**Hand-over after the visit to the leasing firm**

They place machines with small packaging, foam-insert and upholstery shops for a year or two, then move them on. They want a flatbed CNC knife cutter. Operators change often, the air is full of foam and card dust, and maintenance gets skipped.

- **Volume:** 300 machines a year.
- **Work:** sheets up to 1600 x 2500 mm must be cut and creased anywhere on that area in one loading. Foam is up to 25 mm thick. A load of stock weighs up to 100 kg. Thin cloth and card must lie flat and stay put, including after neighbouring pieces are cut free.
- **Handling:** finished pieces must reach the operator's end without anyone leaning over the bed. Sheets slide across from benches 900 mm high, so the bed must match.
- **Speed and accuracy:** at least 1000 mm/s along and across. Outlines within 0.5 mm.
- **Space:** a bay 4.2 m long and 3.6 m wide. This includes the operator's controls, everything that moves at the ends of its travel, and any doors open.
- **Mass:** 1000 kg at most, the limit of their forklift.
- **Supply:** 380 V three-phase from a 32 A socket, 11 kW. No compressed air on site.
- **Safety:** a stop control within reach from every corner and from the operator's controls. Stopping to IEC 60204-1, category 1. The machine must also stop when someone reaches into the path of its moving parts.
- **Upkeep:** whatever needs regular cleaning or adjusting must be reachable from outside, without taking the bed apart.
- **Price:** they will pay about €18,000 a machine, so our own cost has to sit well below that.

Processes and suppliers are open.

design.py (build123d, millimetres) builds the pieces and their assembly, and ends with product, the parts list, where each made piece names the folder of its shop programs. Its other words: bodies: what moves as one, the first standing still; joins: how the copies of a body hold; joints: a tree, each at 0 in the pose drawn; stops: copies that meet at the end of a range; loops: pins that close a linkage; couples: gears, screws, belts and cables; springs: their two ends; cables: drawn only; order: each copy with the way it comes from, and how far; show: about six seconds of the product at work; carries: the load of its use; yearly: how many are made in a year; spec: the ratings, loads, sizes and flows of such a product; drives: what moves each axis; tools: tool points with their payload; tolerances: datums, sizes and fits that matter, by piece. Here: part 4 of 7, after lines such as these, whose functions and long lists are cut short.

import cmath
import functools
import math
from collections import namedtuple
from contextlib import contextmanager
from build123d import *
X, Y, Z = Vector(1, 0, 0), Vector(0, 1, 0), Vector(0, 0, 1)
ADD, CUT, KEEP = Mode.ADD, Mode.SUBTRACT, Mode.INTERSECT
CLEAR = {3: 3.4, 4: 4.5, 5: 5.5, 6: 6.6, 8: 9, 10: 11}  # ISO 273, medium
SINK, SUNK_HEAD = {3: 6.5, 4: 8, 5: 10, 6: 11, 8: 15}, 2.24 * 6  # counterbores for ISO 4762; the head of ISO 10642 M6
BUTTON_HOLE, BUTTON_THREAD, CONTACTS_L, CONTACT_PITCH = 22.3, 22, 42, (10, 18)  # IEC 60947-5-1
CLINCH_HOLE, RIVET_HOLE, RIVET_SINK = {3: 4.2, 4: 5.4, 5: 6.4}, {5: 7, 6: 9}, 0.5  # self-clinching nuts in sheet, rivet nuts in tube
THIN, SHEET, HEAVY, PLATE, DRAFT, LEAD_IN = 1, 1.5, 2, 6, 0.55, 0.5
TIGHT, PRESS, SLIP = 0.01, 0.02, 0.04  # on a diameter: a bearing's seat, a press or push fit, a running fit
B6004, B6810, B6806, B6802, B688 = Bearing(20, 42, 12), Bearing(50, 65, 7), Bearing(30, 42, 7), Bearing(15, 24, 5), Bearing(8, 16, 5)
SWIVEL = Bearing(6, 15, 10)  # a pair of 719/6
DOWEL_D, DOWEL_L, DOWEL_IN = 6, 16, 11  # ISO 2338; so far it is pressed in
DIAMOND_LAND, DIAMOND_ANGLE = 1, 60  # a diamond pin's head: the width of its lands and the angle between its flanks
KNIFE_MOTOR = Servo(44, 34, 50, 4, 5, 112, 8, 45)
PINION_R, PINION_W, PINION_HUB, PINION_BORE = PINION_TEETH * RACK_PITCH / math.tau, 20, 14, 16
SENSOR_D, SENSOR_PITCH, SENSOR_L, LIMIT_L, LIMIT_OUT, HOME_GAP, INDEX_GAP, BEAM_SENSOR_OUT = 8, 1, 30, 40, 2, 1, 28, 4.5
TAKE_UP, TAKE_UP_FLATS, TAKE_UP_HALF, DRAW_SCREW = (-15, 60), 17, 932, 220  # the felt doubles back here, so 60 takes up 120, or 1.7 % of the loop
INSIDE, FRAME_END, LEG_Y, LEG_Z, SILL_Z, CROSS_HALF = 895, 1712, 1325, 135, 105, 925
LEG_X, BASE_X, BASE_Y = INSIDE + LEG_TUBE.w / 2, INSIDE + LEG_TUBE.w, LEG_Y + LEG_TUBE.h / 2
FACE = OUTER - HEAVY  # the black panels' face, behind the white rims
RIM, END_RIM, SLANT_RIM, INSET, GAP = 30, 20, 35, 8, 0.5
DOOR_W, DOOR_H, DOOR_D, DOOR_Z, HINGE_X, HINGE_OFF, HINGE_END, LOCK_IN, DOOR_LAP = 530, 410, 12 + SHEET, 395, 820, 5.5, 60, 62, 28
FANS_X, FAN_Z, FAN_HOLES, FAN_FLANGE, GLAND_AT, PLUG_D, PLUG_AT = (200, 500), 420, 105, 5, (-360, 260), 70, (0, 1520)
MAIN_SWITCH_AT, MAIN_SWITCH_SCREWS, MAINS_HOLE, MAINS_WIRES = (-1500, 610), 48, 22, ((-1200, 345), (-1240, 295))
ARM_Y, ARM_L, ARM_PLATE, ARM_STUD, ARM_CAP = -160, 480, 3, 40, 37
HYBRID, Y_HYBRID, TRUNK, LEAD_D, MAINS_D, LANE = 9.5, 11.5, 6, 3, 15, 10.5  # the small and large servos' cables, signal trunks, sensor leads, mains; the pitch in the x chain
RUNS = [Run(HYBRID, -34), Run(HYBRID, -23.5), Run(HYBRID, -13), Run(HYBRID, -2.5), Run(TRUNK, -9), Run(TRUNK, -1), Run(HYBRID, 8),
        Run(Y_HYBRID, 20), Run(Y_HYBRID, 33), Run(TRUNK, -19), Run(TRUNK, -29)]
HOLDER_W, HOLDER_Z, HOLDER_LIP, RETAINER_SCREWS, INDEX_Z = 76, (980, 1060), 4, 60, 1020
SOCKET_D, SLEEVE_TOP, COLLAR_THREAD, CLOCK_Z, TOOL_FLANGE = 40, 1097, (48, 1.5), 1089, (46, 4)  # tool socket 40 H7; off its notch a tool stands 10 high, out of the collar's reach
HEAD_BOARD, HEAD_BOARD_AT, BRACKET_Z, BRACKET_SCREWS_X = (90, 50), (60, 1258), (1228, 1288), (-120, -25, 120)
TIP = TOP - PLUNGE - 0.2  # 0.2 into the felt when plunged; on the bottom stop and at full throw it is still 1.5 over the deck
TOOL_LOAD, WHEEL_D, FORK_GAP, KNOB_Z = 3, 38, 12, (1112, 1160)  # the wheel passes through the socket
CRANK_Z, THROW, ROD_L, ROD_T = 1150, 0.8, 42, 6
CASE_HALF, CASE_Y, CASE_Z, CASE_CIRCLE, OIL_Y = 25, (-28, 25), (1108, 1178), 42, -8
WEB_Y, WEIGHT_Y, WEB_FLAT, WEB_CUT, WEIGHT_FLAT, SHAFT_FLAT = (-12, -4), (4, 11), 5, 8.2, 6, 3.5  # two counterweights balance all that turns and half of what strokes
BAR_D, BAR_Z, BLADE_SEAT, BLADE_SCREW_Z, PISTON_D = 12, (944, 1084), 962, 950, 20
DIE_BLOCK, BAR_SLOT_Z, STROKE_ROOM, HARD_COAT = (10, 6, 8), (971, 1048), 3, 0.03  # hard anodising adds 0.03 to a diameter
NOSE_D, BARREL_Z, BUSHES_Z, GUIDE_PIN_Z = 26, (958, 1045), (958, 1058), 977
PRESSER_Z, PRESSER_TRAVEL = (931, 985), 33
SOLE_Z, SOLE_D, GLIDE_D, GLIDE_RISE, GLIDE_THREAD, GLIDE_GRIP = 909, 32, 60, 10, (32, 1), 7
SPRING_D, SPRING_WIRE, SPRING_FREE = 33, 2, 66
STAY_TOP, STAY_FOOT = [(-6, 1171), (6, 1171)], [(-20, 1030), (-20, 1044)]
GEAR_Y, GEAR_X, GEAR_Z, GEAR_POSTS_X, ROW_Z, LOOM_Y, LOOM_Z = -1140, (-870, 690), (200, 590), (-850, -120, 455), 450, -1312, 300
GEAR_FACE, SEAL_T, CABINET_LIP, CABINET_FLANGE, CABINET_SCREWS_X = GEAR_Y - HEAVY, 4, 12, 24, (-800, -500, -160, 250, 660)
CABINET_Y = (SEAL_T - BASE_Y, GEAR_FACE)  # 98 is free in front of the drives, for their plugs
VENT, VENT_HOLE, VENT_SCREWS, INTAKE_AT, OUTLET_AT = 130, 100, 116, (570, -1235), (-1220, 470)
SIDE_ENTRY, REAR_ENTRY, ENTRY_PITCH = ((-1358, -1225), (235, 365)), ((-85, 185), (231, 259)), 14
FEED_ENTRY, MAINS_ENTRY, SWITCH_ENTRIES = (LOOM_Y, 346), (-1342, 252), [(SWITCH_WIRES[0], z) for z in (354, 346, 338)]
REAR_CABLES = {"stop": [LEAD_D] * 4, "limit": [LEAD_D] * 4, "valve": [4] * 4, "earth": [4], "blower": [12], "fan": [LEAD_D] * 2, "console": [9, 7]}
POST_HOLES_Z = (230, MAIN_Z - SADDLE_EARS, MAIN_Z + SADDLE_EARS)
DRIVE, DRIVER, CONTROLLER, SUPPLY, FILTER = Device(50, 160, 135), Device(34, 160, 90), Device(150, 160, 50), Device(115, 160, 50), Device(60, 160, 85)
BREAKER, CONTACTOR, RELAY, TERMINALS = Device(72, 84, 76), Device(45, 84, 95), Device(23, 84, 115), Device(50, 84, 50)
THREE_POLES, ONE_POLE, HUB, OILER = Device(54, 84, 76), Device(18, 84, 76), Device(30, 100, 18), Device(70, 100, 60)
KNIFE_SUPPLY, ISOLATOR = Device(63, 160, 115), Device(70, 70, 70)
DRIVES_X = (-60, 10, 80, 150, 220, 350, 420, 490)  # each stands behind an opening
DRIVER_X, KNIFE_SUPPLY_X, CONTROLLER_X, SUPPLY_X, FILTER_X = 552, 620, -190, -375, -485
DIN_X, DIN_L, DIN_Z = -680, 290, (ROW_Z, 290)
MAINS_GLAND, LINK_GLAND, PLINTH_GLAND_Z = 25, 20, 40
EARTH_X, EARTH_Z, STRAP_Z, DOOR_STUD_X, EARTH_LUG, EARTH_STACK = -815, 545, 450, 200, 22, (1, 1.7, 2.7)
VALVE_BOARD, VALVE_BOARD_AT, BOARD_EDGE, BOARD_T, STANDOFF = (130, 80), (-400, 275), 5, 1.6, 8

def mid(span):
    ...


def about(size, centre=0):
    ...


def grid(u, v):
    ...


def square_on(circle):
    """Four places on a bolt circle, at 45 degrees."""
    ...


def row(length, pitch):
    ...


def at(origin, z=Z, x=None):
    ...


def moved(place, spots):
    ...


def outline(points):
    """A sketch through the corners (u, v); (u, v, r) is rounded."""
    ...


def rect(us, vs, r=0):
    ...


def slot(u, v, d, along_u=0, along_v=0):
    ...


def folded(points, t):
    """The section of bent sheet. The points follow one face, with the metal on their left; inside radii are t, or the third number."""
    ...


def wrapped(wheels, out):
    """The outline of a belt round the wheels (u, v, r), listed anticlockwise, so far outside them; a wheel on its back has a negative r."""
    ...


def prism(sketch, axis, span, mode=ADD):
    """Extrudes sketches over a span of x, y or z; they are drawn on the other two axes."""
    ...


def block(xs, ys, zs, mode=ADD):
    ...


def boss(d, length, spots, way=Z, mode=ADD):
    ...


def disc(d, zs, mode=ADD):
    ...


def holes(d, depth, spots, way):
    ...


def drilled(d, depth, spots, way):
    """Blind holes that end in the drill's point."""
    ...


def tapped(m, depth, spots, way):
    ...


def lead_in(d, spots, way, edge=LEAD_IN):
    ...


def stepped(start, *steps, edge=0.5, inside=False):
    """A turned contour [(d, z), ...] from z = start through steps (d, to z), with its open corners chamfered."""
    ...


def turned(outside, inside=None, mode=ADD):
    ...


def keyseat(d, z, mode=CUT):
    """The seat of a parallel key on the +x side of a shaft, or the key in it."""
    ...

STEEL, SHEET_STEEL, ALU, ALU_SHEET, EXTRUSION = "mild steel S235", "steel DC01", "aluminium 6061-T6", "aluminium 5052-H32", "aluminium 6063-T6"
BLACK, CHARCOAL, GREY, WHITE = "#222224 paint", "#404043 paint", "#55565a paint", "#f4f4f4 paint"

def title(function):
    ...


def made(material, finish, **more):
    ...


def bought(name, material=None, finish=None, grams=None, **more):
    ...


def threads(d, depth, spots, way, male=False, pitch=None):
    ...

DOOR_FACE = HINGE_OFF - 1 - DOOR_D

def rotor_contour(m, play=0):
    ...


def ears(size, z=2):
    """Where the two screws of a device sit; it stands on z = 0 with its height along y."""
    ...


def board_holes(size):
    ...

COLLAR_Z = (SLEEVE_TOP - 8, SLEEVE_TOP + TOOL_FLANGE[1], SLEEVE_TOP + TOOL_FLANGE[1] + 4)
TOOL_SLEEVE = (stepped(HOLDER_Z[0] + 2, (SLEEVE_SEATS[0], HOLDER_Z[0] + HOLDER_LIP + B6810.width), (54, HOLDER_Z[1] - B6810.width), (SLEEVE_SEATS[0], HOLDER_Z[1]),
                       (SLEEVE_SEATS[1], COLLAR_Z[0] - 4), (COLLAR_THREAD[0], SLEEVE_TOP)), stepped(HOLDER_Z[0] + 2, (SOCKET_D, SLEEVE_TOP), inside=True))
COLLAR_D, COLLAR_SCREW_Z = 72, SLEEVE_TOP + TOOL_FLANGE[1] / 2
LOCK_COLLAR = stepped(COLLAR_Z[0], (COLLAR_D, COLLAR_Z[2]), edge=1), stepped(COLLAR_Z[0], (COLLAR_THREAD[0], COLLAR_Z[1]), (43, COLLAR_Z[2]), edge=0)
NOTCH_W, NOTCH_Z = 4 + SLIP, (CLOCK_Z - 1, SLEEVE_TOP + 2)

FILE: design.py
@made("alloy steel 42CrMo4", "steel", threads=threads(COLLAR_THREAD[0], 8, [(0, 0, SLEEVE_TOP)], -Z, True, COLLAR_THREAD[1]))
def make_tool_sleeve():
    with BuildPart() as sleeve:
        turned(*TOOL_SLEEVE)
        prism(slot(0, mid(NOTCH_Z), NOTCH_W, along_v=NOTCH_Z[1] - NOTCH_Z[0]), "x", (0, 30), CUT)
        holes(12, 30, [(0, 0, INDEX_Z)], X)  # the home switch finds this hole
    return sleeve.part


@made(ALU, "black anodised", threads=threads(COLLAR_THREAD[0], 9, [(0, 0, COLLAR_Z[0])], Z, False, COLLAR_THREAD[1]))
def make_lock_collar():
    with BuildPart() as collar:
        turned(*LOCK_COLLAR)
        holes(3, COLLAR_D / 2, [(0, 0, COLLAR_SCREW_Z)], -Y)  # a set screw locks it on the tool's flange
        for way in (X, -X):  # for a pin spanner
            drilled(CLEAR[5], 6, [Z * mid(COLLAR_Z[::2]) - way * (COLLAR_D / 2)], way)
    return collar.part


# ======== Creasing tool

WHEEL_Z = TIP + WHEEL_D / 2
FORK_TOP = WHEEL_Z + WHEEL_D / 2 - 3
CREASING_SHANK = stepped(WHEEL_Z - 10, (32, HOLDER_Z[0] - 2), (SOCKET_D - SLIP, SLEEVE_TOP), (TOOL_FLANGE[0], COLLAR_Z[1]), (30, KNOB_Z[0]))
TOOL_KNOB = stepped(KNOB_Z[0], (54, KNOB_Z[0] + 26), (44, KNOB_Z[1]), edge=2), stepped(KNOB_Z[0], (CLEAR[8], KNOB_Z[0] + 16), (SINK[8], KNOB_Z[1]), edge=0)
CREASING_WHEEL = ([(16, -5.8), (16, -3), (WHEEL_D - 10, -3), (WHEEL_D - 1, -1), (WHEEL_D, -0.5), (WHEEL_D, 0.5), (WHEEL_D - 1, 1), (WHEEL_D - 10, 3), (16, 3), (16, 5.8)],
                  stepped(-5.8, (10, 5.8), edge=0))


@made(ALU, "grey anodised")
def make_creasing_shank():
    with BuildPart() as shank:
        turned(CREASING_SHANK)
        prism(slot(0, mid((TIP, FORK_TOP)), FORK_GAP, along_v=FORK_TOP - TIP), "y", about(SOCKET_D), CUT)
        holes(6 - PRESS, SOCKET_D, [(-SOCKET_D / 2, 0, WHEEL_Z)], X)
        drilled(4 - PRESS, 11, [(SOCKET_D / 2, 0, CLOCK_Z)], -X)
        tapped(8, 17, [(0, 0, KNOB_Z[0])], -Z)
    return shank.part


@made(ALU, "polished aluminium")
def make_tool_knob():
    with BuildPart() as knob:
        turned(*TOOL_KNOB)
    return knob.part


@made("alloy steel 42CrMo4", "blackened steel")
def make_creasing_wheel():
    with BuildPart() as wheel:
        turned(*CREASING_WHEEL)
    return wheel.part


def bush(bore, outside, length):
    with BuildPart() as sleeve:
        turned(stepped(0, (outside + PRESS, length), edge=0.3), stepped(0, (bore + PRESS + SLIP, length), edge=0.3, inside=True))  # pressing it in closes the bore to a running fit
    return sleeve.part


@bought("sintered bronze bush 6 x 10 x 10", "sintered bronze", "bronze", 3.5)
def make_wheel_bush():
    return bush(6, 10, 10)


# ======== Oscillating knife

NECK_Z = (CASE_Z[0] + B6806.width, CASE_Z[0] + B6806.width + 4)
NECK_GROOVE = 28.6, (NECK_Z[0], NECK_Z[0] + 1.6)  # DIN 471 30 x 1.5
KNIFE_BARREL = (stepped(BARREL_Z[0], (NOSE_D - 2 * SLIP, BARREL_Z[1]), (SOCKET_D - SLIP, SLEEVE_TOP), (TOOL_FLANGE[0], COLLAR_Z[1]), (33, CASE_Z[0]), (B6806.bore + TIGHT, NECK_Z[1])),
                stepped(BARREL_Z[0], (16, BAR_Z[1] - 11), (PISTON_D, NECK_Z[1]), edge=0))
BLADE_BAR = stepped(BAR_Z[0], (BAR_D - SLIP, BAR_Z[1] - 2), (8, BAR_Z[1]), (SWIVEL.bore, BAR_Z[1] + SWIVEL.width - 0.2), edge=0.3)
WRIST_Z = CRANK_Z - ROD_L
PISTON_THREAD, PISTON_SKIRT = (17, 1), (BAR_Z[1] - 6, BAR_Z[1] + 1)
PISTON = (stepped(PISTON_SKIRT[0], (PISTON_D - SLIP - HARD_COAT, WRIST_Z + 6)),
          stepped(PISTON_SKIRT[0], (PISTON_THREAD[0], PISTON_SKIRT[1]), (SWIVEL.outside, BAR_Z[1] + SWIVEL.width), (12, BAR_Z[1] + SWIVEL.width + 4.5), (0, WRIST_Z + 6), edge=0))
PISTON_NUT_Z = (BAR_Z[1] - 9.4, BAR_Z[1])
PISTON_NUT = stepped(PISTON_NUT_Z[0], (PISTON_THREAD[0], BAR_Z[1])), stepped(PISTON_NUT_Z[0], (BAR_D + GAP, BAR_Z[1]), edge=0)
PISTON_SLOT, BAR_SLOT = (ROD_T + 0.2, WRIST_Z - 7), DIE_BLOCK[1] + SLIP + HARD_COAT  # width and floor; width
PRESSER_FOOT = stepped(PRESSER_Z[0], (GLIDE_THREAD[0], PRESSER_Z[0] + GLIDE_GRIP + 2), (34, PRESSER_Z[1])), stepped(PRESSER_Z[0], (NOSE_D, PRESSER_Z[1] - 0.5), edge=0) + [(NOSE_D + 1, PRESSER_Z[1])]
GLIDE_TOP = PRESSER_Z[0] + GLIDE_GRIP
GLIDE_SHOE = ([(SOLE_D, SOLE_Z), (GLIDE_D, SOLE_Z + GLIDE_RISE), (GLIDE_D, SOLE_Z + GLIDE_RISE + 3), (40, SOLE_Z + GLIDE_RISE + 5), (40, GLIDE_TOP - 1), (38, GLIDE_TOP)],
              stepped(SOLE_Z, (14, SOLE_Z + 3), (NOSE_D + 1, PRESSER_Z[0]), (GLIDE_THREAD[0], GLIDE_TOP), edge=0))
ECCENTRIC = stepped(WEB_Y[0], (22, WEB_Y[1]), (17.5, -B6802.width / 2), (B6802.bore + TIGHT, B6802.width / 2), edge=0.3)
END_BEARING_Y = KNIFE_MOTOR.reach + CASE_Y[0] - B688.width
CRANK_SPACER = stepped(B6802.width / 2, (16, WEIGHT_Y[0]), (21, WEIGHT_Y[1]), (10.4, END_BEARING_Y), edge=0.2), stepped(B6802.width / 2, (KNIFE_MOTOR.shaft, END_BEARING_Y), edge=0)
CRANK_COVER = (stepped(END_BEARING_Y, (KNIFE_MOTOR.pilot - SLIP, CASE_Y[1]), (49, CASE_Y[1] + 4)),
               stepped(END_BEARING_Y, (B688.outside, END_BEARING_Y + B688.width), (13, END_BEARING_Y + 8), (0, CASE_Y[1] + 4), edge=0))


@made("steel C45", "blackened steel")
def make_knife_barrel():
    with BuildPart() as barrel:
        turned(*KNIFE_BARREL)
        turned([(SOCKET_D, z) for z in NECK_GROOVE[1]], [(NECK_GROOVE[0], z) for z in NECK_GROOVE[1]], CUT)
        holes(4 - PRESS, SOCKET_D, [(-SOCKET_D / 2, 0, GUIDE_PIN_Z), (0, 0, CLOCK_Z)], X)  # the cross pin can be driven right through
    return barrel.part


@bought("shaft circlip DIN 471 30 x 1.5, groove 28.6 x 1.6", "spring steel", "black steel", 3.2, flexible=True)
def make_neck_circlip():
    r = NECK_GROOVE[0] / 2
    with BuildPart() as clip:
        boss(2 * r + 5.6, 1.5, [(0, 0.7, 0)])
        prism(rect(about(12), (-r - 4.2, 0), 1.5), "z", (0, 1.5))
        disc(2 * r, (0, 1.5), CUT)
        block(about(4.2), (-2 * r, 0), (0, 1.5), CUT)
        holes(2, 1.5, [(x, -r - 2, 0) for x in about(8)], Z)
    return clip.part


@made("aluminium 7075-T6", "aluminium", threads=threads(PISTON_THREAD[0], 9, [(0, 0, BAR_Z[1])], -Z, True, PISTON_THREAD[1]))
def make_piston_nut():
    """It clamps the swivel's outer rings in the piston, with thread locker."""
    with BuildPart() as nut:
        turned(*PISTON_NUT)
        holes(1.5, PISTON_D, [(-PISTON_D / 2, 0, PISTON_NUT_Z[0] + 2)], X)  # for a pin spanner
    return nut.part


@made("phosphor bronze", "bronze")
def make_die_block():
    """It sits on the cross pin, and steers the blade bar by both flanks of its slot."""
    with BuildPart() as die:
        Box(*DIE_BLOCK)
        holes(4 - TIGHT, DIE_BLOCK[0], [(-DIE_BLOCK[0] / 2, 0, 0)], X)
    return die.part


@bought("sintered bronze bush 12 x 16 x 12", "sintered bronze", "bronze", 7)
def make_bar_bush():
    return bush(BAR_D, 16, 12)


@made("aluminium 7075-T6", "dark grey anodised")
def make_blade_bar():
    with BuildPart() as bar:
        turned(BLADE_BAR)
        drilled(6, BLADE_SEAT - BAR_Z[0], [(0, 0, BAR_Z[0])], Z)  # for blades with the 6 round shank
        tapped(3, 9, [(0, 0, BLADE_BAR[-1][1])], -Z)
        holes(3, BAR_D / 2, [(0, 0, BLADE_SCREW_Z)], X)
        prism(slot(0, mid(BAR_SLOT_Z), BAR_SLOT, along_v=BAR_SLOT_Z[1] - BAR_SLOT_Z[0]), "x", about(BAR_D), CUT)  # it runs on between the bushes, to save weight
    return bar.part


@bought("carbide oscillating blade, 6 round shank, 0.63 thick, cuts 30", "tungsten carbide", "ground steel", 9)
def make_blade():
    root = BAR_Z[0] - 1
    with BuildPart() as blade:
        with BuildSketch(Plane.XY.offset(TIP)):
            Polygon((0, -2.8), (0.315, -1.2), (0.315, 2.8), (-0.315, 2.8), (-0.315, -1.2), align=None)  # bevelled on both sides
        extrude(amount=root - TIP)
        prism(outline([(-2.8, TIP), (3, TIP), (3, TIP + 10)]), "x", about(2), CUT)
        turned(stepped(root, (6 - PRESS, BLADE_SEAT)))
        block((2.5, 4), about(6), about(7, BLADE_SCREW_Z), CUT)  # flat for the set screw
    return blade.part


@made("aluminium 7075-T6", "dark grey anodised", threads=threads(PISTON_THREAD[0], 6, [(0, 0, PISTON_SKIRT[0])], Z, False, PISTON_THREAD[1]))
def make_piston():
    with BuildPart() as piston:
        turned(*PISTON)
        block(about(PISTON_D), about(PISTON_SLOT[0]), (PISTON_SLOT[1], CRANK_Z), CUT)
        holes(4 - PRESS, PISTON_D, [(0, -PISTON_D / 2, WRIST_Z)], Y)
    return piston.part


@made("aluminium 7075-T6", "aluminium")
def make_connecting_rod():
    with BuildPart() as rod:
        prism(wrapped([(0, 0, 14.5), (ROD_L - 16, 0, 4)], 0), "z", about(ROD_T))
        prism(slot(ROD_L / 2, 0, 10, ROD_L), "z", about(ROD_T))
        fillet([e for e in rod.edges().filter_by(Axis.Z) if abs(abs(e.center().Y) - 5) < 0.01 and e.center().X < ROD_L - 10], 12)
        disc(B6802.outside - PRESS, about(ROD_T), CUT)
        holes(6, ROD_T, [(ROD_L, 0, -ROD_T / 2)], Z)
    return rod.part


@bought("sintered bronze bush 4 x 6 x 6", "sintered bronze", "bronze", 0.7)
def make_wrist_bush():
    return bush(4, 6, ROD_T)


@made("steel C45", "steel")
def make_eccentric():
    with BuildPart() as ring:
        turned(ECCENTRIC)
        holes(KNIFE_MOTOR.shaft, 20, [(-THROW, 0, -15)], Z)
        block((WEB_FLAT, 15), about(30), (WEB_Y[0], WEB_Y[0] + WEB_CUT), CUT)
        holes(4, 12, [(-THROW, 0, OIL_Y)], -Y)
    return ring.part


@made("steel C45", "steel")
def make_crank_spacer():
    with BuildPart() as spacer:
        turned(*CRANK_SPACER)
        block((WEIGHT_FLAT, 15), about(30), (0, END_BEARING_Y), CUT)
        holes(4, 12, [(0, 0, mid(WEIGHT_Y))], -Y)
    return spacer.part


@made(ALU, "dark grey anodised")
def make_crank_case():
    front, back = CASE_Y
    with BuildPart() as case:
        prism(rect(about(2 * CASE_HALF), CASE_Y, 2), "z", CASE_Z)
        disc(B6806.outside + SLIP, (CASE_Z[0], NECK_Z[0]), CUT)  # for retaining compound: a press fit would let go as the case warms
        disc(40, (CASE_Z[0], NECK_Z[1] + 1), CUT)
        disc(32, (CASE_Z[0], CRANK_Z), CUT)
        holes(KNIFE_MOTOR.pilot, back - front, [(0, front, CRANK_Z)], Y)
        tapped(KNIFE_MOTOR.m, 8.5, [(x, front, CRANK_Z + z) for x, z in square_on(KNIFE_MOTOR.circle)], Y)
        tapped(3, 7, [(x, back, CRANK_Z + z) for x, z in square_on(CASE_CIRCLE)], -Y)
        tapped(4, 7.5, [(CASE_HALF, y, z) for y, z in STAY_TOP], -X)
        holes(8, CASE_Z[1] - CRANK_Z, [(0, OIL_Y, CRANK_Z)], Z)  # oil cup; a key reaches the eccentric's screw here
        holes(6, CASE_Z[1] - CRANK_Z, [(0, mid(WEIGHT_Y), CRANK_Z)], Z)  # and the spacer's here
        lead_in(B6806.outside + SLIP, [(0, 0, CASE_Z[0])], Z)
        lead_in(KNIFE_MOTOR.pilot, [(0, front, CRANK_Z)], Y)
        lead_in(KNIFE_MOTOR.pilot, [(0, back, CRANK_Z)], -Y)
    return case.part


@made(ALU, "dark grey anodised")
def make_crank_cover():
    with BuildPart() as cover:
        turned(*CRANK_COVER)
        holes(CLEAR[3], 4, [(x, y, CASE_Y[1]) for x, y in square_on(CASE_CIRCLE)], Z)
    return cover.part


@made("stainless steel 304", "stainless steel")
def make_torque_stay():
    out, knee, top = HOLDER_W / 2, CASE_Z[0] + 4, CASE_Z[1]
    with BuildPart() as stay:
        prism(folded([(CASE_HALF, top), (CASE_HALF, knee + 20), (out, knee), (out, STAY_FOOT[0][1] - 7)], HEAVY), "y", about(14, STAY_FOOT[0][0] + 1))
        block((CASE_HALF, CASE_HALF + HEAVY), (STAY_FOOT[0][0], 13), (top - 16, top))
        holes(CLEAR[4], HEAVY, [(CASE_HALF, y, z) for y, z in STAY_TOP] + [(out, y, z) for y, z in STAY_FOOT], X)
    return stay.part


@made("acetal (POM)", "black plastic", threads=threads(GLIDE_THREAD[0], GLIDE_GRIP, [(0, 0, PRESSER_Z[0])], Z, True, GLIDE_THREAD[1]))
def make_presser_foot():
    with BuildPart() as foot:
        turned(*PRESSER_FOOT)
        prism(slot(0, GUIDE_PIN_Z - PRESSER_TRAVEL / 2, NOTCH_W + 0.1, along_v=PRESSER_TRAVEL), "x", about(SOCKET_D), CUT)
    return foot.part


@made("acetal (POM)", "black plastic", threads=threads(GLIDE_THREAD[0], GLIDE_GRIP, [(0, 0, GLIDE_TOP)], -Z, False, GLIDE_THREAD[1]))
def make_glide_shoe():
    """Its raised rim rides over edges. It unscrews by hand, which bares the blade for changing and lets the tool out of its socket."""
    with BuildPart() as shoe:
        turned(*GLIDE_SHOE)
    return shoe.part


@made("spring steel", "black steel")
def make_presser_spring():
    with BuildPart() as spring:
        disc(SPRING_D, (0, BARREL_Z[1] - PRESSER_Z[1]))
        disc(SPRING_D - 2 * SPRING_WIRE, (0, BARREL_Z[1] - PRESSER_Z[1]), CUT)
    return spring.part


OSCILLATOR = "brushless motor 48 V 150 W, 18000 rpm, 0.08 N m, Hall sensors"


@bought(OSCILLATOR, "aluminium", "black paint", 380)
def make_knife_motor():
    m = KNIFE_MOTOR
    with BuildPart() as motor:
        prism(rect(about(m.frame), about(m.frame), 3), "z", (-m.flange, 0))
        turned(stepped(-m.length, (32, 30 - m.length), (40, -1), (m.pilot - SLIP, 2.5), edge=1))
        turned(rotor_contour(m, 0.1), mode=CUT)
        holes(CLEAR[m.m], m.flange, square_on(m.circle), -Z)
    return motor.part


@bought(OSCILLATOR, "aluminium", "aluminium", 10)
def make_knife_motor_cap():
    with BuildPart() as cap:
        turned(stepped(-KNIFE_MOTOR.length - 3, (26, -KNIFE_MOTOR.length)))
        disc(10, (-KNIFE_MOTOR.length - 3, -KNIFE_MOTOR.length), CUT)
    return cap.part


@bought(OSCILLATOR, "steel", "steel", 110)
def make_knife_rotor():
    with BuildPart() as shaft:
        turned(rotor_contour(KNIFE_MOTOR))
        block(about(KNIFE_MOTOR.shaft), (-KNIFE_MOTOR.shaft, -SHAFT_FLAT), (WEB_Y[0] - CASE_Y[0], WEIGHT_Y[1] - CASE_Y[0]), CUT)  # one flat clocks both counterweights
    return shaft.part


@bought("oil cup M8", "brass", "nickel", 14, threads=threads(8, 7, [(0, 0, 0)], -Z, True))
def make_oil_cup():
    with BuildPart() as cup:
        turned(stepped(-7, (8, 0), (12, 8), (16, 22)), stepped(-7, (2, 10), (13, 20), (0, 22), edge=0))
    return cup.part


# ======== Electrics

def device(size, vents=0):
    with BuildPart() as case:
        prism(rect(about(size.w), about(size.h), 2), "z", (0, size.d))
        prism(rect(about(min(size.w, 40) - 6), about(size.h + 28), 3), "z", (0, 2))
        holes(CLEAR[4], 2, ears(size), -Z)
        prism([rect(about(size.w * 0.4), about(size.h / 7, y)) for y in (-size.h / 3, -size.h / 9, size.h / 9)], "z", (size.d - 5, size.d), CUT)  # keyed sockets
        if vents:
            prism([rect(about(size.w - 12), about(3, 12 + 8 * k)) for k in range(vents)], "y", about(6, size.h / 2), CUT)
    return case.part


def on_plate(x, z=ROW_Z):
    return at((x, GEAR_FACE, z), -Y, X)


DEVICES = [(x, DRIVE) for x in DRIVES_X] + [(DRIVER_X, DRIVER), (KNIFE_SUPPLY_X, KNIFE_SUPPLY), (CONTROLLER_X, CONTROLLER), (SUPPLY_X, SUPPLY), (FILTER_X, FILTER)]
PLATE_SCREWS = [(x, GEAR_FACE, z) for x in GEAR_POSTS_X for z in POST_HOLES_Z[::2]]
PLATE_EARTH, FRAME_EARTH = at((EARTH_X, GEAR_FACE, EARTH_Z), -Y, X), at((-INSIDE, 20 - LEG_Y, EARTH_Z), X, Y)
DOOR_EARTH, WALL_EARTHS = at((DOOR_STUD_X, DOOR_FACE + SHEET, 0), Y, X), {s: at((x - s * THIN, -LEG_Y, STRAP_Z), X * -s, -Z) for s, x in zip((-1, 1), GEAR_X)}
DIN_SCREWS = [Vector(x, GEAR_FACE - 1, z) for x in about(DIN_L - 20, DIN_X) for z in DIN_Z]
CABINET_SCREWS = [Vector(x, GEAR_FACE - THIN, z) for x in CABINET_SCREWS_X for z in (GEAR_Z[0] + CABINET_LIP + 5, GEAR_Z[1] - CABINET_LIP - 5)]
INTAKE_PLACE, OUTLET_PLACE = Pos(*INTAKE_AT, GEAR_Z[0] + THIN), at((GEAR_X[0] + THIN, *OUTLET_AT), X, Y)


def device_screws():
    return [p for x, size in DEVICES for p in moved(on_plate(x), ears(size))]


@made("galvanised steel DX51D", "zinc steel")
def make_electrical_plate():
    with BuildPart() as plate:
        prism(rect(GEAR_X, GEAR_Z, 5), "y", (GEAR_FACE, GEAR_Y))
        holes(CLEAR[6], HEAVY, PLATE_SCREWS, Y)
        holes(CLINCH_HOLE[4], 2 + HEAVY, device_screws() + DIN_SCREWS + CABINET_SCREWS, Y)
        holes(CLINCH_HOLE[3], HEAVY, moved(on_plate(*VALVE_BOARD_AT), board_holes(VALVE_BOARD)), Y)
        prism(rect(*REAR_ENTRY, 5), "y", (GEAR_FACE, GEAR_Y), CUT)
    return plate.part


def cabinet_deck(z, inward):
    """Roof or floor: a lip for the seal in front, a flange for the plate behind."""
    (left, right), (front, back) = GEAR_X, CABINET_Y
    prism(folded([(front + 3, z), (back, z), (back, z + inward * CABINET_FLANGE)][::inward], THIN), "x", (left + THIN, right - THIN))
    prism(folded([(front, z + inward * CABINET_LIP), (front, z), (front + 10, z)][::inward], THIN), "x", (left + CABINET_LIP + GAP, right - CABINET_LIP - GAP))
    holes(CLEAR[4], THIN, CABINET_SCREWS, Y)


def cabinet_wall(x, inward):
    front, back = CABINET_Y
    prism(folded([(x, back), (x, front), (x + inward * CABINET_LIP, front)][::inward], THIN), "z", GEAR_Z)


def vent_opening(place):
    way = -Plane(place).z_dir
    holes(VENT_HOLE, THIN, [place.position], way)
    holes(CLEAR[4], THIN, moved(place, grid(VENT_SCREWS, VENT_SCREWS)), way)


@made(SHEET_STEEL, GREY)
def make_cabinet_roof():
    with BuildPart() as roof:
        cabinet_deck(GEAR_Z[1], -1)
    return roof.part


@made(SHEET_STEEL, GREY)
def make_cabinet_floor():
    with BuildPart() as floor:
        cabinet_deck(GEAR_Z[0], 1)
        vent_opening(INTAKE_PLACE)
    return floor.part


@made(SHEET_STEEL, GREY)
def make_left_cabinet_wall():
    with BuildPart() as wall:
        cabinet_wall(GEAR_X[0], 1)
        vent_opening(OUTLET_PLACE)
    return wall.part


@made(SHEET_STEEL, GREY)
def make_right_cabinet_wall():
    with BuildPart() as wall:
        cabinet_wall(GEAR_X[1], -1)
        prism(rect(*SIDE_ENTRY, 5), "x", (GEAR_X[1] - THIN, GEAR_X[1]), CUT)
    return wall.part


@bought("self-adhesive EPDM foam strip 10 x 6, cut to length", "foam", "black rubber", 40)
def make_cabinet_seal():
    """As the front panel squeezes it."""
    with BuildPart() as seal:
        for inset, mode in ((CABINET_LIP - 10, ADD), (CABINET_LIP, CUT)):
            block((GEAR_X[0] + inset, GEAR_X[1] - inset), (-BASE_Y, CABINET_Y[0]), (GEAR_Z[0] + inset, GEAR_Z[1] - inset), mode)
    return seal.part


def filter_frame(height):
    prism(rect(about(VENT), about(VENT), 5), "z", (0, height))
    disc(VENT_HOLE, (0, height - 2), CUT)
    prism([slot(x, 0, 5, along_v=round(2 * math.sqrt(45**2 - x**2))) for x in row(VENT_HOLE, 8)], "z", (0, height), CUT)
    holes(4, 10, grid(VENT_SCREWS, VENT_SCREWS), Z)


VENT_THREADS = threads(4, 10, grid(VENT_SCREWS, VENT_SCREWS), Z)


@bought("cabinet filter fan 130 x 130, 24 V 7 W, 80 m3/h, with dust mat and finger guard", "ABS", "grey plastic", 450, threads=VENT_THREADS)
def make_filter_fan():
    with BuildPart() as fan:
        filter_frame(52)
        disc(44, (16, 51))  # impeller and mat aren't drawn
    return fan.part


@bought("cabinet outlet grille 130 x 130, with dust mat", "ABS", "grey plastic", 110, threads=VENT_THREADS)
def make_outlet_grille():
    with BuildPart() as grille:
        filter_frame(16)
    return grille.part


def side_entry(run):
    return LOOM_Y + 16 * (run.d == TRUNK), LOOM_Z - run.off


def rear_entry(name, k=0):
    places = [(key, n) for key, sizes in REAR_CABLES.items() for n in range(len(sizes))]
    return REAR_ENTRY[0][0] + ENTRY_PITCH * (1 + places.index((name, k))), mid(REAR_ENTRY[1])


def entry_plate(opening, axis, wall):
    prism(rect(*opening, 5), axis, wall)
    for span in ((wall[0] - 2, wall[0]), (wall[1], wall[1] + 2)):
        prism(rect(*[(a - 1, b + 1) for a, b in opening], 6), axis, span)


@bought("membrane grommet plate 133 x 130, pierced for each cable", "rubber", "grey rubber", 100)
def make_side_entry():
    with BuildPart() as membrane:
        entry_plate(SIDE_ENTRY, "x", (GEAR_X[1] - THIN, GEAR_X[1]))
        for d, p in [(run.d, side_entry(run)) for run in RUNS] + [(HYBRID, FEED_ENTRY), (MAINS_D, MAINS_ENTRY)] + [(LEAD_D, p) for p in SWITCH_ENTRIES]:
            holes(d + 0.1, 10, [(GEAR_X[1] - 5, *p)], X)
    return membrane.part


@bought("membrane grommet plate 270 x 28, pierced for each cable", "rubber", "grey rubber", 55)
def make_rear_entry():
    with BuildPart() as membrane:
        entry_plate(REAR_ENTRY, "y", (GEAR_FACE, GEAR_Y))
        for name, sizes in REAR_CABLES.items():
            for k, d in enumerate(sizes):
                x, z = rear_entry(name, k)
                holes(d + 0.1, 10, [(x, GEAR_FACE - 4, z)], Y)
    return membrane.part


@bought("servo drive 220 V, to 750 W, 13 A peak, with brake output and safe torque off", "PC", "#d8d8d4 plastic", 1000)
def make_servo_drive():
    return device(DRIVE, 8)


@bought("brushless motor driver 48 V 15 A, with enable input", "aluminium", "black paint", 350)
def make_knife_driver():
    return device(DRIVER, 6)


@bought("motion controller, 8 axes, tangential following, Ethernet, 24 V 10 W", "steel", "#2d4f8a paint", 900)
def make_motion_controller():
    return device(CONTROLLER, 3)


@bought("enclosed power supply 24 V 350 W, 14.6 A", "aluminium", "aluminium", 760)
def make_power_supply():
    return device(SUPPLY, 4)


@bought("enclosed power supply 48 V 600 W, 12.5 A", "aluminium", "aluminium", 1400)
def make_knife_supply():
    return device(KNIFE_SUPPLY, 8)


@bought("mains filter, three-phase 380 V 30 A", "steel", "zinc steel", 1100)
def make_mains_filter():
    return device(FILTER)


@bought("sensor distribution box, 6 x M8, 24 V", "PA6", "yellow plastic", 90)
def make_sensor_hub():
    return device(HUB)


@bought("hand lubricator 0.2 l with metering outlets", "PC", "#d9c98a plastic", 450)
def make_lubricator():
    return device(OILER)


@bought("top-hat rail 35 x 7.5, EN 60715, 290 long", "steel", "zinc steel", 95)
def make_din_rail():
    with BuildPart() as rail:
        prism(folded([(-17.5, 6.5), (-13.5, 6.5, 0.5), (-13.5, 0, 0.5), (13.5, 0, 0.5), (13.5, 6.5, 0.5), (17.5, 6.5)], 1), "x", about(DIN_L))
        holes(CLEAR[4], 1, [(p.X - DIN_X, 0, 0) for p in DIN_SCREWS[::2]], Z)
    return rail.part


def rail_device(size, poles):
    w, h, d = size
    with BuildPart() as case:
        block(about(w), about(h), (3, d - 18))
        block(about(w), about(45), (3, d))
        block(about(w), about(35.1), (6.4, 7.5), CUT)
        block(about(w), about(32), (3, 7.5), CUT)
        holes(6, 8, [((k + 0.5) * w / poles - w / 2, y, d - 18) for k in range(poles) for y in about(h - 18)], -Z)
    return case.part


@bought("circuit breaker and isolator, 4-pole, 380 V 32 A, with rail clip", "PA6", "white plastic", 480)
def make_breaker():
    return rail_device(BREAKER, 4)


@bought("circuit breaker, 3-pole, 380 V 20 A, curve D, with rail clip", "PA6", "white plastic", 360)
def make_blower_breaker():
    return rail_device(THREE_POLES, 3)


@bought("circuit breaker, 3-pole, 380 V 16 A, curve C, with rail clip", "PA6", "white plastic", 360)
def make_drives_breaker():
    return rail_device(THREE_POLES, 3)


@bought("circuit breaker, 1-pole, 6 A, curve C, with rail clip", "PA6", "white plastic", 120)
def make_supply_breaker():
    return rail_device(ONE_POLE, 1)


@bought("contactor 380 V 25 A with overload relay and mirror contact, coil 24 V, with rail clip", "PA6", "dark grey plastic", 520)
def make_contactor():
    return rail_device(CONTACTOR, 3)


@bought("safety relay, two channels, manual reset, feedback loop, instant and 0.2 s delayed contacts, 24 V, with rail clip", "PA6", "yellow plastic", 190)
def make_safety_relay():
    return rail_device(RELAY, 2)


@bought("safety relay for two light barriers, self-testing, 24 V, with rail clip", "PA6", "yellow plastic", 190)
def make_beam_relay():
    return rail_device(RELAY, 2)


@bought("electronic fuse 24 V, six outputs of 2 A, with rail clip", "PA6", "grey plastic", 110)
def make_branch_fuses():
    return rail_device(ONE_POLE, 2)


MAIN_SWITCH = "main switch, 4-pole, 380 V 40 A, shrouded, for panel mounting, with padlockable handle"
SWITCH_SCREWS = grid(MAIN_SWITCH_SCREWS, MAIN_SWITCH_SCREWS)


@bought(MAIN_SWITCH, "PA6", "grey plastic", 260, threads=threads(4, 10, SWITCH_SCREWS, -Z))
def make_main_switch():
    with BuildPart() as switch:
        prism(rect(about(ISOLATOR.w), about(ISOLATOR.h), 4), "z", (-ISOLATOR.d, 0))
        holes(4, 10, SWITCH_SCREWS, -Z)
        block(about(6.1), about(6.1), (-12, 0), CUT)
    return switch.part


@bought(MAIN_SWITCH, "PA6", "#e03a1a plastic", 60)
def make_main_switch_handle():
    with BuildPart() as handle:
        prism(rect(about(66), about(66), 4), "z", (0, 4))
        turned(stepped(4, (54, 16), edge=1))
        prism(rect(about(12), about(52), 4), "z", (16, 36))
        block(about(6), about(6), (-12, 0))
        holes(CLEAR[4], 4, SWITCH_SCREWS, Z)
        holes(7, 12, [(-6, 16, 24)], X)  # for a padlock
    return handle.part


@bought("terminal block, 6 ways with earth, 41 A, with rail clip", "PA6", "grey plastic", 120)
def make_terminal_block():
    return rail_device(TERMINALS, 6)


def board(size):
    with BuildPart() as card:
        block(about(size[0]), about(size[1]), (0, BOARD_T))
        holes(3.2, BOARD_T, board_holes(size), Z)
    return card.part


@made("FR4", "green")
def make_valve_board():
    return board(VALVE_BOARD)


@made("FR4", "green")
def make_head_board():
    return board(HEAD_BOARD)


def sensor(length):
    """Its face lies on z = 0 and looks up."""
    with BuildPart() as barrel:
        turned(stepped(-length, (SENSOR_D, 0)))
    return barrel.part


def sensor_thread(length):
    return threads(SENSOR_D, length, [(0, 0, 0)], -Z, True, SENSOR_PITCH)


@bought("photoelectric proximity sensor M8 x 40, 24 V, 50 mm, background suppression", "brass", "nickel", 13, threads=sensor_thread(LIMIT_L))
def make_limit_sensor():
    return sensor(LIMIT_L)


@bought("inductive proximity sensor M8 x 30, 24 V, 2 mm on all metals", "brass", "nickel", 10, threads=sensor_thread(SENSOR_L))
def make_home_sensor():
    return sensor(SENSOR_L)


@bought("inductive proximity sensor M8 x 30, 24 V, 4 mm on all metals, normally closed", "brass", "nickel", 10, threads=sensor_thread(SENSOR_L))
def make_y_limit_sensor():
    return sensor(SENSOR_L)


@bought("infrared through-beam safety sensor M8 x 30, 24 V, with test input", "brass", "black steel", 10, threads=sensor_thread(SENSOR_L))
def make_beam_sensor():
    return sensor(SENSOR_L)


PANEL_THREAD = threads(BUTTON_THREAD, 13, [(0, 0, 0)], -Z, True, 1.5)
STOP_UNIT = "emergency stop button 22 mm, low 46 mm head, twist release, 2 NC, 24 V 3 A"
START_UNIT, SELECTOR_UNIT = "push button 22 mm, momentary, lit, 1 NO, 24 V 3 A", "selector switch 22 mm, two positions, 1 NO, 24 V 3 A"


@bought(STOP_UNIT, "PA6", "#e03a1a plastic", 30, threads=PANEL_THREAD)
def make_stop_button():
    with BuildPart() as button:
        disc(46, (5, 20))
        fillet(button.edges().group_by(Axis.Z)[-1], 11)
        turned(stepped(-13, (BUTTON_THREAD, 0), (30, 6)))
    return button.part


@bought(START_UNIT, "PA6", "#18a848 plastic", 18, threads=PANEL_THREAD)
def make_start_button():
    with BuildPart() as button:
        turned(stepped(-13, (BUTTON_THREAD, 0), (34, 7), (26, 12), edge=1))
    return button.part


@bought(SELECTOR_UNIT, "PA6", "black plastic", 22, threads=PANEL_THREAD)
def make_selector():
    with BuildPart() as switch:
        turned(stepped(-13, (BUTTON_THREAD, 0), (32, 9), edge=1))
        prism(rect(about(30), about(8), 3), "z", (9, 24))
    return switch.part


@bought("feed override dial 22 mm, with encoder, 24 V", "aluminium", "aluminium", 70, threads=PANEL_THREAD)
def make_override_dial():
    with BuildPart() as dial:
        turned(stepped(-13, (BUTTON_THREAD, 0), (30, 6), (20, 40), (36, 66), edge=1))
    return dial.part


@bought("USB panel socket 22 mm with cap", "PA6", "black plastic", 20, threads=PANEL_THREAD)
def make_usb_socket():
    with BuildPart() as socket:
        turned(stepped(-13, (BUTTON_THREAD, 0), (27, 8), (20, 52), edge=1))
    return socket.part


RING_THREAD = threads(BUTTON_THREAD, 6, [(0, 0, 0)], -Z, pitch=1.5)


def contact_block():
    """It sits on its button's fixing ring."""
    with BuildPart() as contacts:
        disc(29, (-16, 0))
        block(about(20), about(28), (-CONTACTS_L, -16))
        disc(BUTTON_THREAD, (-14, 0), CUT)
        holes(5, 4, [(x, y, -CONTACTS_L) for x, y in grid(*CONTACT_PITCH)], Z)
    return contacts.part


@bought(STOP_UNIT, "PA6", "#5a2a30 plastic", 32, threads=RING_THREAD)
def make_stop_contacts():
    return contact_block()


@bought(START_UNIT, "PA6", "#2a5a38 plastic", 32, threads=RING_THREAD)
def make_start_contacts():
    return contact_block()


@bought(SELECTOR_UNIT, "PA6", "#2a5a38 plastic", 32, threads=RING_THREAD)
def make_selector_contacts():
    return contact_block()


@bought("knurled ring nut M22 x 1.5", "brass", "nickel", 12, threads=RING_THREAD)
def make_ring_nut():
    with BuildPart() as nut:
        turned(stepped(-6, (28, 0)), stepped(-6, (BUTTON_THREAD, 0), edge=0))
    return nut.part


@bought("axial fan 120 x 120 x 38, 24 V 7 W, 185 m3/h", "PBT-GF30", "black plastic", 300)
def make_fan():
    with BuildPart() as fan:
        for zs in ((0, FAN_FLANGE), (38 - FAN_FLANGE, 38)):
            prism(rect(about(120), about(120), 6), "z", zs)
        disc(119, (0, 38))
        disc(115, (0, 38), CUT)
        disc(54, (4, 38))
        with Locations((0, 0, 36.5)), PolarLocations(40, 4):
            Box(37, 5, 3)
        with Locations((0, 0, 18)), PolarLocations(37, 5):
            Box(36, 22, 1.5, rotation=(35, 0, 0))
        holes(4.3, 38, grid(FAN_HOLES, FAN_HOLES), Z)
    return fan.part


@bought("plug IEC 60309, 380 V 32 A, three phases, neutral and earth", "PA6", "red plastic", 260)
def make_mains_plug():
    with BuildPart() as plug:
        turned(stepped(0, (34, 30), (PLUG_D, 130), (63, 176), edge=2))
        disc(57, (132, 176), CUT)
        with Locations((0, 0, 150)), PolarLocations(15, 5):
            Cylinder(3, 40)
    return plug.part


def gland(m, bore):
    with BuildPart() as body:
        turned(stepped(-10, (m, 0), (m + 9, 6), (m + 5, 30), edge=1))
        disc(bore, (-10, 30), CUT)
    return body.part


@bought("cable gland M25 x 1.5 with lock nut", "PA6", "black plastic", 22, threads=threads(MAINS_GLAND, 10, [(0, 0, 0)], -Z, True, 1.5))
def make_mains_gland():
    return gland(MAINS_GLAND, 16)


@bought("cable gland M25 x 1.5 with lock nut", "PA6", "black plastic", 5, threads=threads(MAINS_GLAND, 6, [(0, 0, 0)], -Z, pitch=1.5))
def make_mains_gland_nut():
    return hexagon_nut(MAINS_GLAND, 32, -6)


@bought("cable gland M20 x 1.5 with lock nut", "PA6", "black plastic", 14, threads=threads(LINK_GLAND, 10, [(0, 0, 0)], -Z, True, 1.5))
def make_link_gland():
    return gland(LINK_GLAND, 10)


@bought("cable gland M20 x 1.5 with lock nut", "PA6", "black plastic", 3, threads=threads(LINK_GLAND, 6, [(0, 0, 0)], -Z, pitch=1.5))
def make_link_gland_nut():
    return hexagon_nut(LINK_GLAND, 27, -6)


# ======== Fasteners; set screws, and all screws on the bridge and the blower, go in with thread locker

def hexagon(flats, zs, mode=ADD):
    r = flats / math.sqrt(3)
    prism(outline([(r * math.cos(k * math.pi / 3), r * math.sin(k * math.pi / 3)) for k in range(6)]), "z", zs, mode)


@functools.cache
def make_cap_screw(m, length):
    head, key = {3: (5.5, 2.5), 4: (7, 3), 5: (8.5, 4), 6: (10, 5), 8: (13, 6), 10: (16, 8)}[m]  # ISO 4762
    with BuildPart() as screw:
        turned([(0.8 * m, -length), (m, 0.1 * m - length), (m, 0), (head, 0), (head, m)])
        hexagon(key, (0.45 * m, m), CUT)
    return screw.part


@functools.cache
def make_button_screw(m, length):
    head, key = {3: (5.7, 2), 4: (7.6, 2.5), 5: (9.5, 3), 6: (10.5, 4)}[m]  # ISO 7380
    with BuildPart() as screw:
        turned([(0.8 * m, -length), (m, 0.1 * m - length), (m, 0), (head, 0), (0.92 * head, 0.22 * m), (0.85 * m, 0.55 * m)])
        hexagon(key, (0.15 * m, m), CUT)
    return screw.part


@functools.cache
def make_set_screw(m, length):
    with BuildPart() as screw:  # ISO 4026
        turned([(0.76 * m, -length), (m, 0.12 * m - length), (m, 0)])
        hexagon(m / 2, (-2, 0), CUT)
    return screw.part

def hexagon_nut(m, flats, height):
    with BuildPart() as nut:
        hexagon(flats, sorted((0, height)))
        disc(m, sorted((0, height)), CUT)
    return nut.part


def washer(bore, outside, t):
    with BuildPart() as ring:
        disc(outside, (0, t))
        disc(bore, (0, t), CUT)
    return ring.part


def dowel(d, length):
    with BuildPart() as pin:
        turned(stepped(0, (d, length), edge=0.1 * d))
    return pin.part


def parallel_key(d):
    with BuildPart() as key:
        keyseat(d, 0, ADD)
    return key.part


def standoff(m, flats, length, stud):
    with BuildPart() as pillar:
        hexagon(flats, (0, length))
        disc(m, (-stud, 0))
        disc(m, (length - 2 * m, length), CUT)
    return pillar.part


def standoff_threads(m, length, stud):
    return threads(m, stud, [(0, 0, 0)], -Z, True) + threads(m, 2 * m, [(0, 0, length)], -Z)


@bought("ISO10642 M6x30")
def make_guide_bolt():
    with BuildPart() as screw:
        turned([(4.8, -30), (6, -29.4), (6, (6 - SUNK_HEAD) / 2), (SUNK_HEAD, 0)])
        hexagon(4, (-2.5, 0), CUT)
    return screw.part


@bought("ISO4017 M8x40")
def make_jack_screw():
    with BuildPart() as bolt:
        hexagon(13, (0, 5.3))
        disc(8, (-40, 0))
    return bolt.part


@bought("ISO4032 M8")
def make_jack_nut():
    return hexagon_nut(8, 13, 6.8)


@bought("hexagon screw DIN 933 M10 x 220, threaded to the head", "steel", "zinc steel", 120, threads=threads(10, DRAW_SCREW, [(0, 0, 0)], -Z, True))
def make_draw_screw():
    with BuildPart() as screw:
        hexagon(17, (0, 6.4))
        disc(10, (-DRAW_SCREW, 0))
    return screw.part


@bought("ISO7040 M10")
def make_draw_nut():
    with BuildPart() as nut:
        hexagon(16, (0, 8.4))
        disc(14, (0, 11.4))
        disc(10, (0, 11.4), CUT)
    return nut.part


@bought("ISO4032 M6")
def make_earth_nut():
    return hexagon_nut(6, 10, 5.2)


@bought("earth stud M6 x 12, for stud welding", "mild steel", "copper", 3, threads=threads(6, 12, [(0, 0, EARTH_STACK[0])], Z, True))
def make_earth_stud():
    with BuildPart() as stud:
        turned(stepped(0, (12, EARTH_STACK[0]), (6, EARTH_STACK[0] + 12), edge=0.3))
    return stud.part


@bought("toothed lock washer DIN 6798 A 6.4", "spring steel", "zinc steel", 0.3)
def make_toothed_washer():
    return washer(6.4, 11, EARTH_STACK[1] - EARTH_STACK[0])


@bought("ring cable lug M6, 4 mm2", "copper", "nickel", 2)
def make_earth_lug():
    t = EARTH_STACK[2] - EARTH_STACK[1]
    with BuildPart() as lug:
        disc(11, (0, t))
        block((0, EARTH_LUG), about(4), (0, t))
        boss(5.4, 8, [(EARTH_LUG, 0, 3)], -X)
        disc(6.4, (0, t), CUT)
    return lug.part


@bought("ISO4032 M16")
def make_foot_nut():
    return hexagon_nut(16, 24, 14.8)


@bought("ISO4035 M8x1")
def make_fine_nut():
    return hexagon_nut(8, 13, 4)


@bought("ISO10511 M4")
def make_lock_nut():
    with BuildPart() as nut:
        hexagon(7, (0, 3.2))
        disc(6.2, (0, 5))
        disc(4, (0, 5), CUT)
    return nut.part


@bought("bearing lock nut M8 x 1, 14 square, with brass-tipped set screw", "steel", "black steel", 7, threads=threads(8, 6.5, [(0, 0, 0)], Z, pitch=1))
def make_support_nut():
    with BuildPart() as nut:
        prism(rect(about(14), about(14), 3), "z", (0, 6.5))
        disc(8, (0, 6.5), CUT)
    return nut.part


@bought("ISO7089 M10")
def make_large_washer():
    return washer(10.5, 20, 2)


@bought("ISO7089 M8")
def make_idler_washer():
    return washer(8.4, 16, 1.6)


@bought("ISO7089 M3")
def make_small_washer():
    return washer(3.2, 7, 0.5)


def clinch_nut(m, body, height):
    with BuildPart() as nut:
        turned(stepped(-0.9, (CLINCH_HOLE[m], 0), (body, height), edge=0), stepped(-0.9, (m, height), edge=0))
    return nut.part


@bought("CLINCH M3")
def make_board_clinch_nut():
    return clinch_nut(3, 6.3, 1.5)


@bought("CLINCH M4")
def make_small_clinch_nut():
    return clinch_nut(4, 7.9, 2)


@bought("CLINCH M5")
def make_clinch_nut():
    return clinch_nut(5, 8.7, 2)


def rivet_nut(m, thread, length):
    """At its length when set, but without the collar that folds behind the wall"""
    d = RIVET_HOLE[m]
    with BuildPart() as nut:
        turned([(d, -length), (d, -RIVET_SINK), (d + 2 * RIVET_SINK, 0)], stepped(-length, (m, thread - length), (m + 0.6, 0), edge=0))
    return nut.part


@bought("blind rivet nut M5, countersunk reduced head, steel", "steel", "zinc steel", 1.6, threads=threads(5, 5.5, [(0, 0, -4.5)], -Z))
def make_rivet_nut():
    return rivet_nut(5, 5.5, 10)


@bought("blind rivet nut M6, countersunk reduced head, steel", "steel", "zinc steel", 3.3, threads=threads(6, 6.5, [(0, 0, -4.5)], -Z))
def make_large_rivet_nut():
    return rivet_nut(6, 6.5, 11)


@bought("INSERT M3x6")
def make_insert():
    with BuildPart() as insert:
        turned(stepped(-6, (4, 0), edge=0), stepped(-6, (3, 0), edge=0))
    return insert.part


@bought("ISO2338 4x12")
def make_guide_pin():
    return dowel(4, 12)


@bought("ISO2338 4x32")
def make_cross_pin():
    return dowel(4, 32)


@bought("ISO2338 6x16")
def make_dowel():
    return dowel(DOWEL_D, DOWEL_L)


@bought("hardened diamond dowel pin 6 m6 x 16, shank to ISO 8734, head f7 x 5", "steel", "ground steel", 3)
def make_diamond_pin():
    """Its head bears on two lands, and is relieved along x."""
    r, land = DOWEL_D / 2, DIAMOND_LAND / 2
    waist = land + r * math.tan(math.radians(DIAMOND_ANGLE / 2))
    with BuildPart() as pin:
        turned(stepped(0, (DOWEL_D, DOWEL_IN), (DOWEL_D - PRESS, DOWEL_L), edge=0.1 * DOWEL_D))
        prism([outline([(s * land, r), (s * waist, 0), (s * land, -r), (s * DOWEL_D, -r), (s * DOWEL_D, r)]) for s in (-1, 1)], "z", (DOWEL_IN, DOWEL_L), CUT)
    return pin.part


@bought("ISO2338 4x18")
def make_wrist_pin():
    return dowel(4, 18)


@bought("ISO2338 6x30")
def make_wheel_axle():
    return dowel(6, 30)


@bought("parallel key DIN 6885 A 5 x 5 x 20", "steel C45", "steel", 4)
def make_pinion_key():
    return parallel_key(PINION_BORE)


@bought("parallel key DIN 6885 A 6 x 6 x 25", "steel C45", "steel", 7)
def make_pulley_key():
    return parallel_key(20)


@bought("hexagon standoff M5 x 70, male and female", "steel", "zinc steel", 30, threads=standoff_threads(5, FACE - BASE_X - 2 * SHEET, 12))
def make_cheek_standoff():
    return standoff(5, 8, FACE - BASE_X - 2 * SHEET, 12)


@bought("hexagon standoff M5 x 12, male and female", "steel", "zinc steel", 7, threads=standoff_threads(5, DOOR_D - SHEET, 6))
def make_cover_standoff():
    return standoff(5, 10, DOOR_D - SHEET, 6)


@bought("hexagon standoff M3 x 8, male and female", "brass", "brass", 2, threads=standoff_threads(3, STANDOFF, 6))
def make_board_standoff():
    return standoff(3, 5.5, STANDOFF, 6)


@bought("weld stud 8 x 40, tapped M4", "mild steel", "steel", 15, threads=threads(4, 10, [(0, 0, 0)], Z))
def make_arm_stud():
    with BuildPart() as stud:
        disc(8, (0, ARM_STUD))
        disc(4, (0, 10), CUT)
    return stud.part


# ======== Copies, bodies and the order of assembly

PLACES, BODIES, ORDER, JOINS, JOINTS, STOPS, LOOPS, COUPLES, DRIVES, TOOLS, SPRINGS = {}, {}, [], [], [], [], [], [], [], [], []
Bench = namedtuple("Bench", "place body steps")
BENCH, HERE = [Bench(Location(), "frame", ORDER)], Location()
Screw = namedtuple("Screw", "name make standard finish")
CAP, GRUB = Screw("Cap screw", make_cap_screw, "ISO4762", "black steel"), Screw("Set screw", make_set_screw, "ISO4026", "black steel")
BUTTON, BRIGHT = Screw("Button screw", make_button_screw, "ISO7380", "black steel"), Screw("Bright button screw", make_button_screw, "ISO7380", "zinc steel")


def point(p):
    return [round(v, 3) for v in moved(BENCH[-1].place, [p])[0]]


def direction(way):
    start, end = moved(BENCH[-1].place, [(0, 0, 0), way])
    return [round(v, 6) for v in end - start]


@contextmanager
def within(place=HERE, body=None, steps=None):
    """What follows is placed from here, on this body."""
    now = BENCH[-1]
    BENCH.append(Bench(now.place * place, body or now.body, now.steps if steps is None else steps))
    yield
    BENCH.pop()


@contextmanager
def group(name, *path, **how):
    """What follows is built aside and then brought in."""
    steps = []
    with within(steps=steps):
        yield
    BENCH[-1].steps.append({"group": name, "steps": steps})
    put(["@" + name], *path, **how)


def copy(make, place=HERE, body=None, name=None):
    name = name or title(make)
    PLACES.setdefault(name, []).append(BENCH[-1].place * place)
    BODIES.setdefault(body or BENCH[-1].body, []).append(f"{name}-{len(PLACES[name])}")
    return f"{name}-{len(PLACES[name])}"


def put(copies, *path, **how):
    """One step; the path leads from the copies' place outward."""
    if len(path) == 1:
        how.update({"from": direction(path[0].normalized()), "travel": round(path[0].length, 1)})
    elif path:
        how["path"] = [direction(move) for move in path]
    BENCH[-1].steps.append({"put": copies, **how})
    return copies


def fit(make, place=HERE, *path, body=None, **how):
    return put([copy(make, place, body)], *path, **how)[0]


def fit_all(make, places, *path):
    return put([copy(make, place) for place in places], *path)


def unit(place, path, *parts):
    """The parts (make, body) of one bought unit."""
    return put([copy(make, place, body) for make, body in parts], *path)
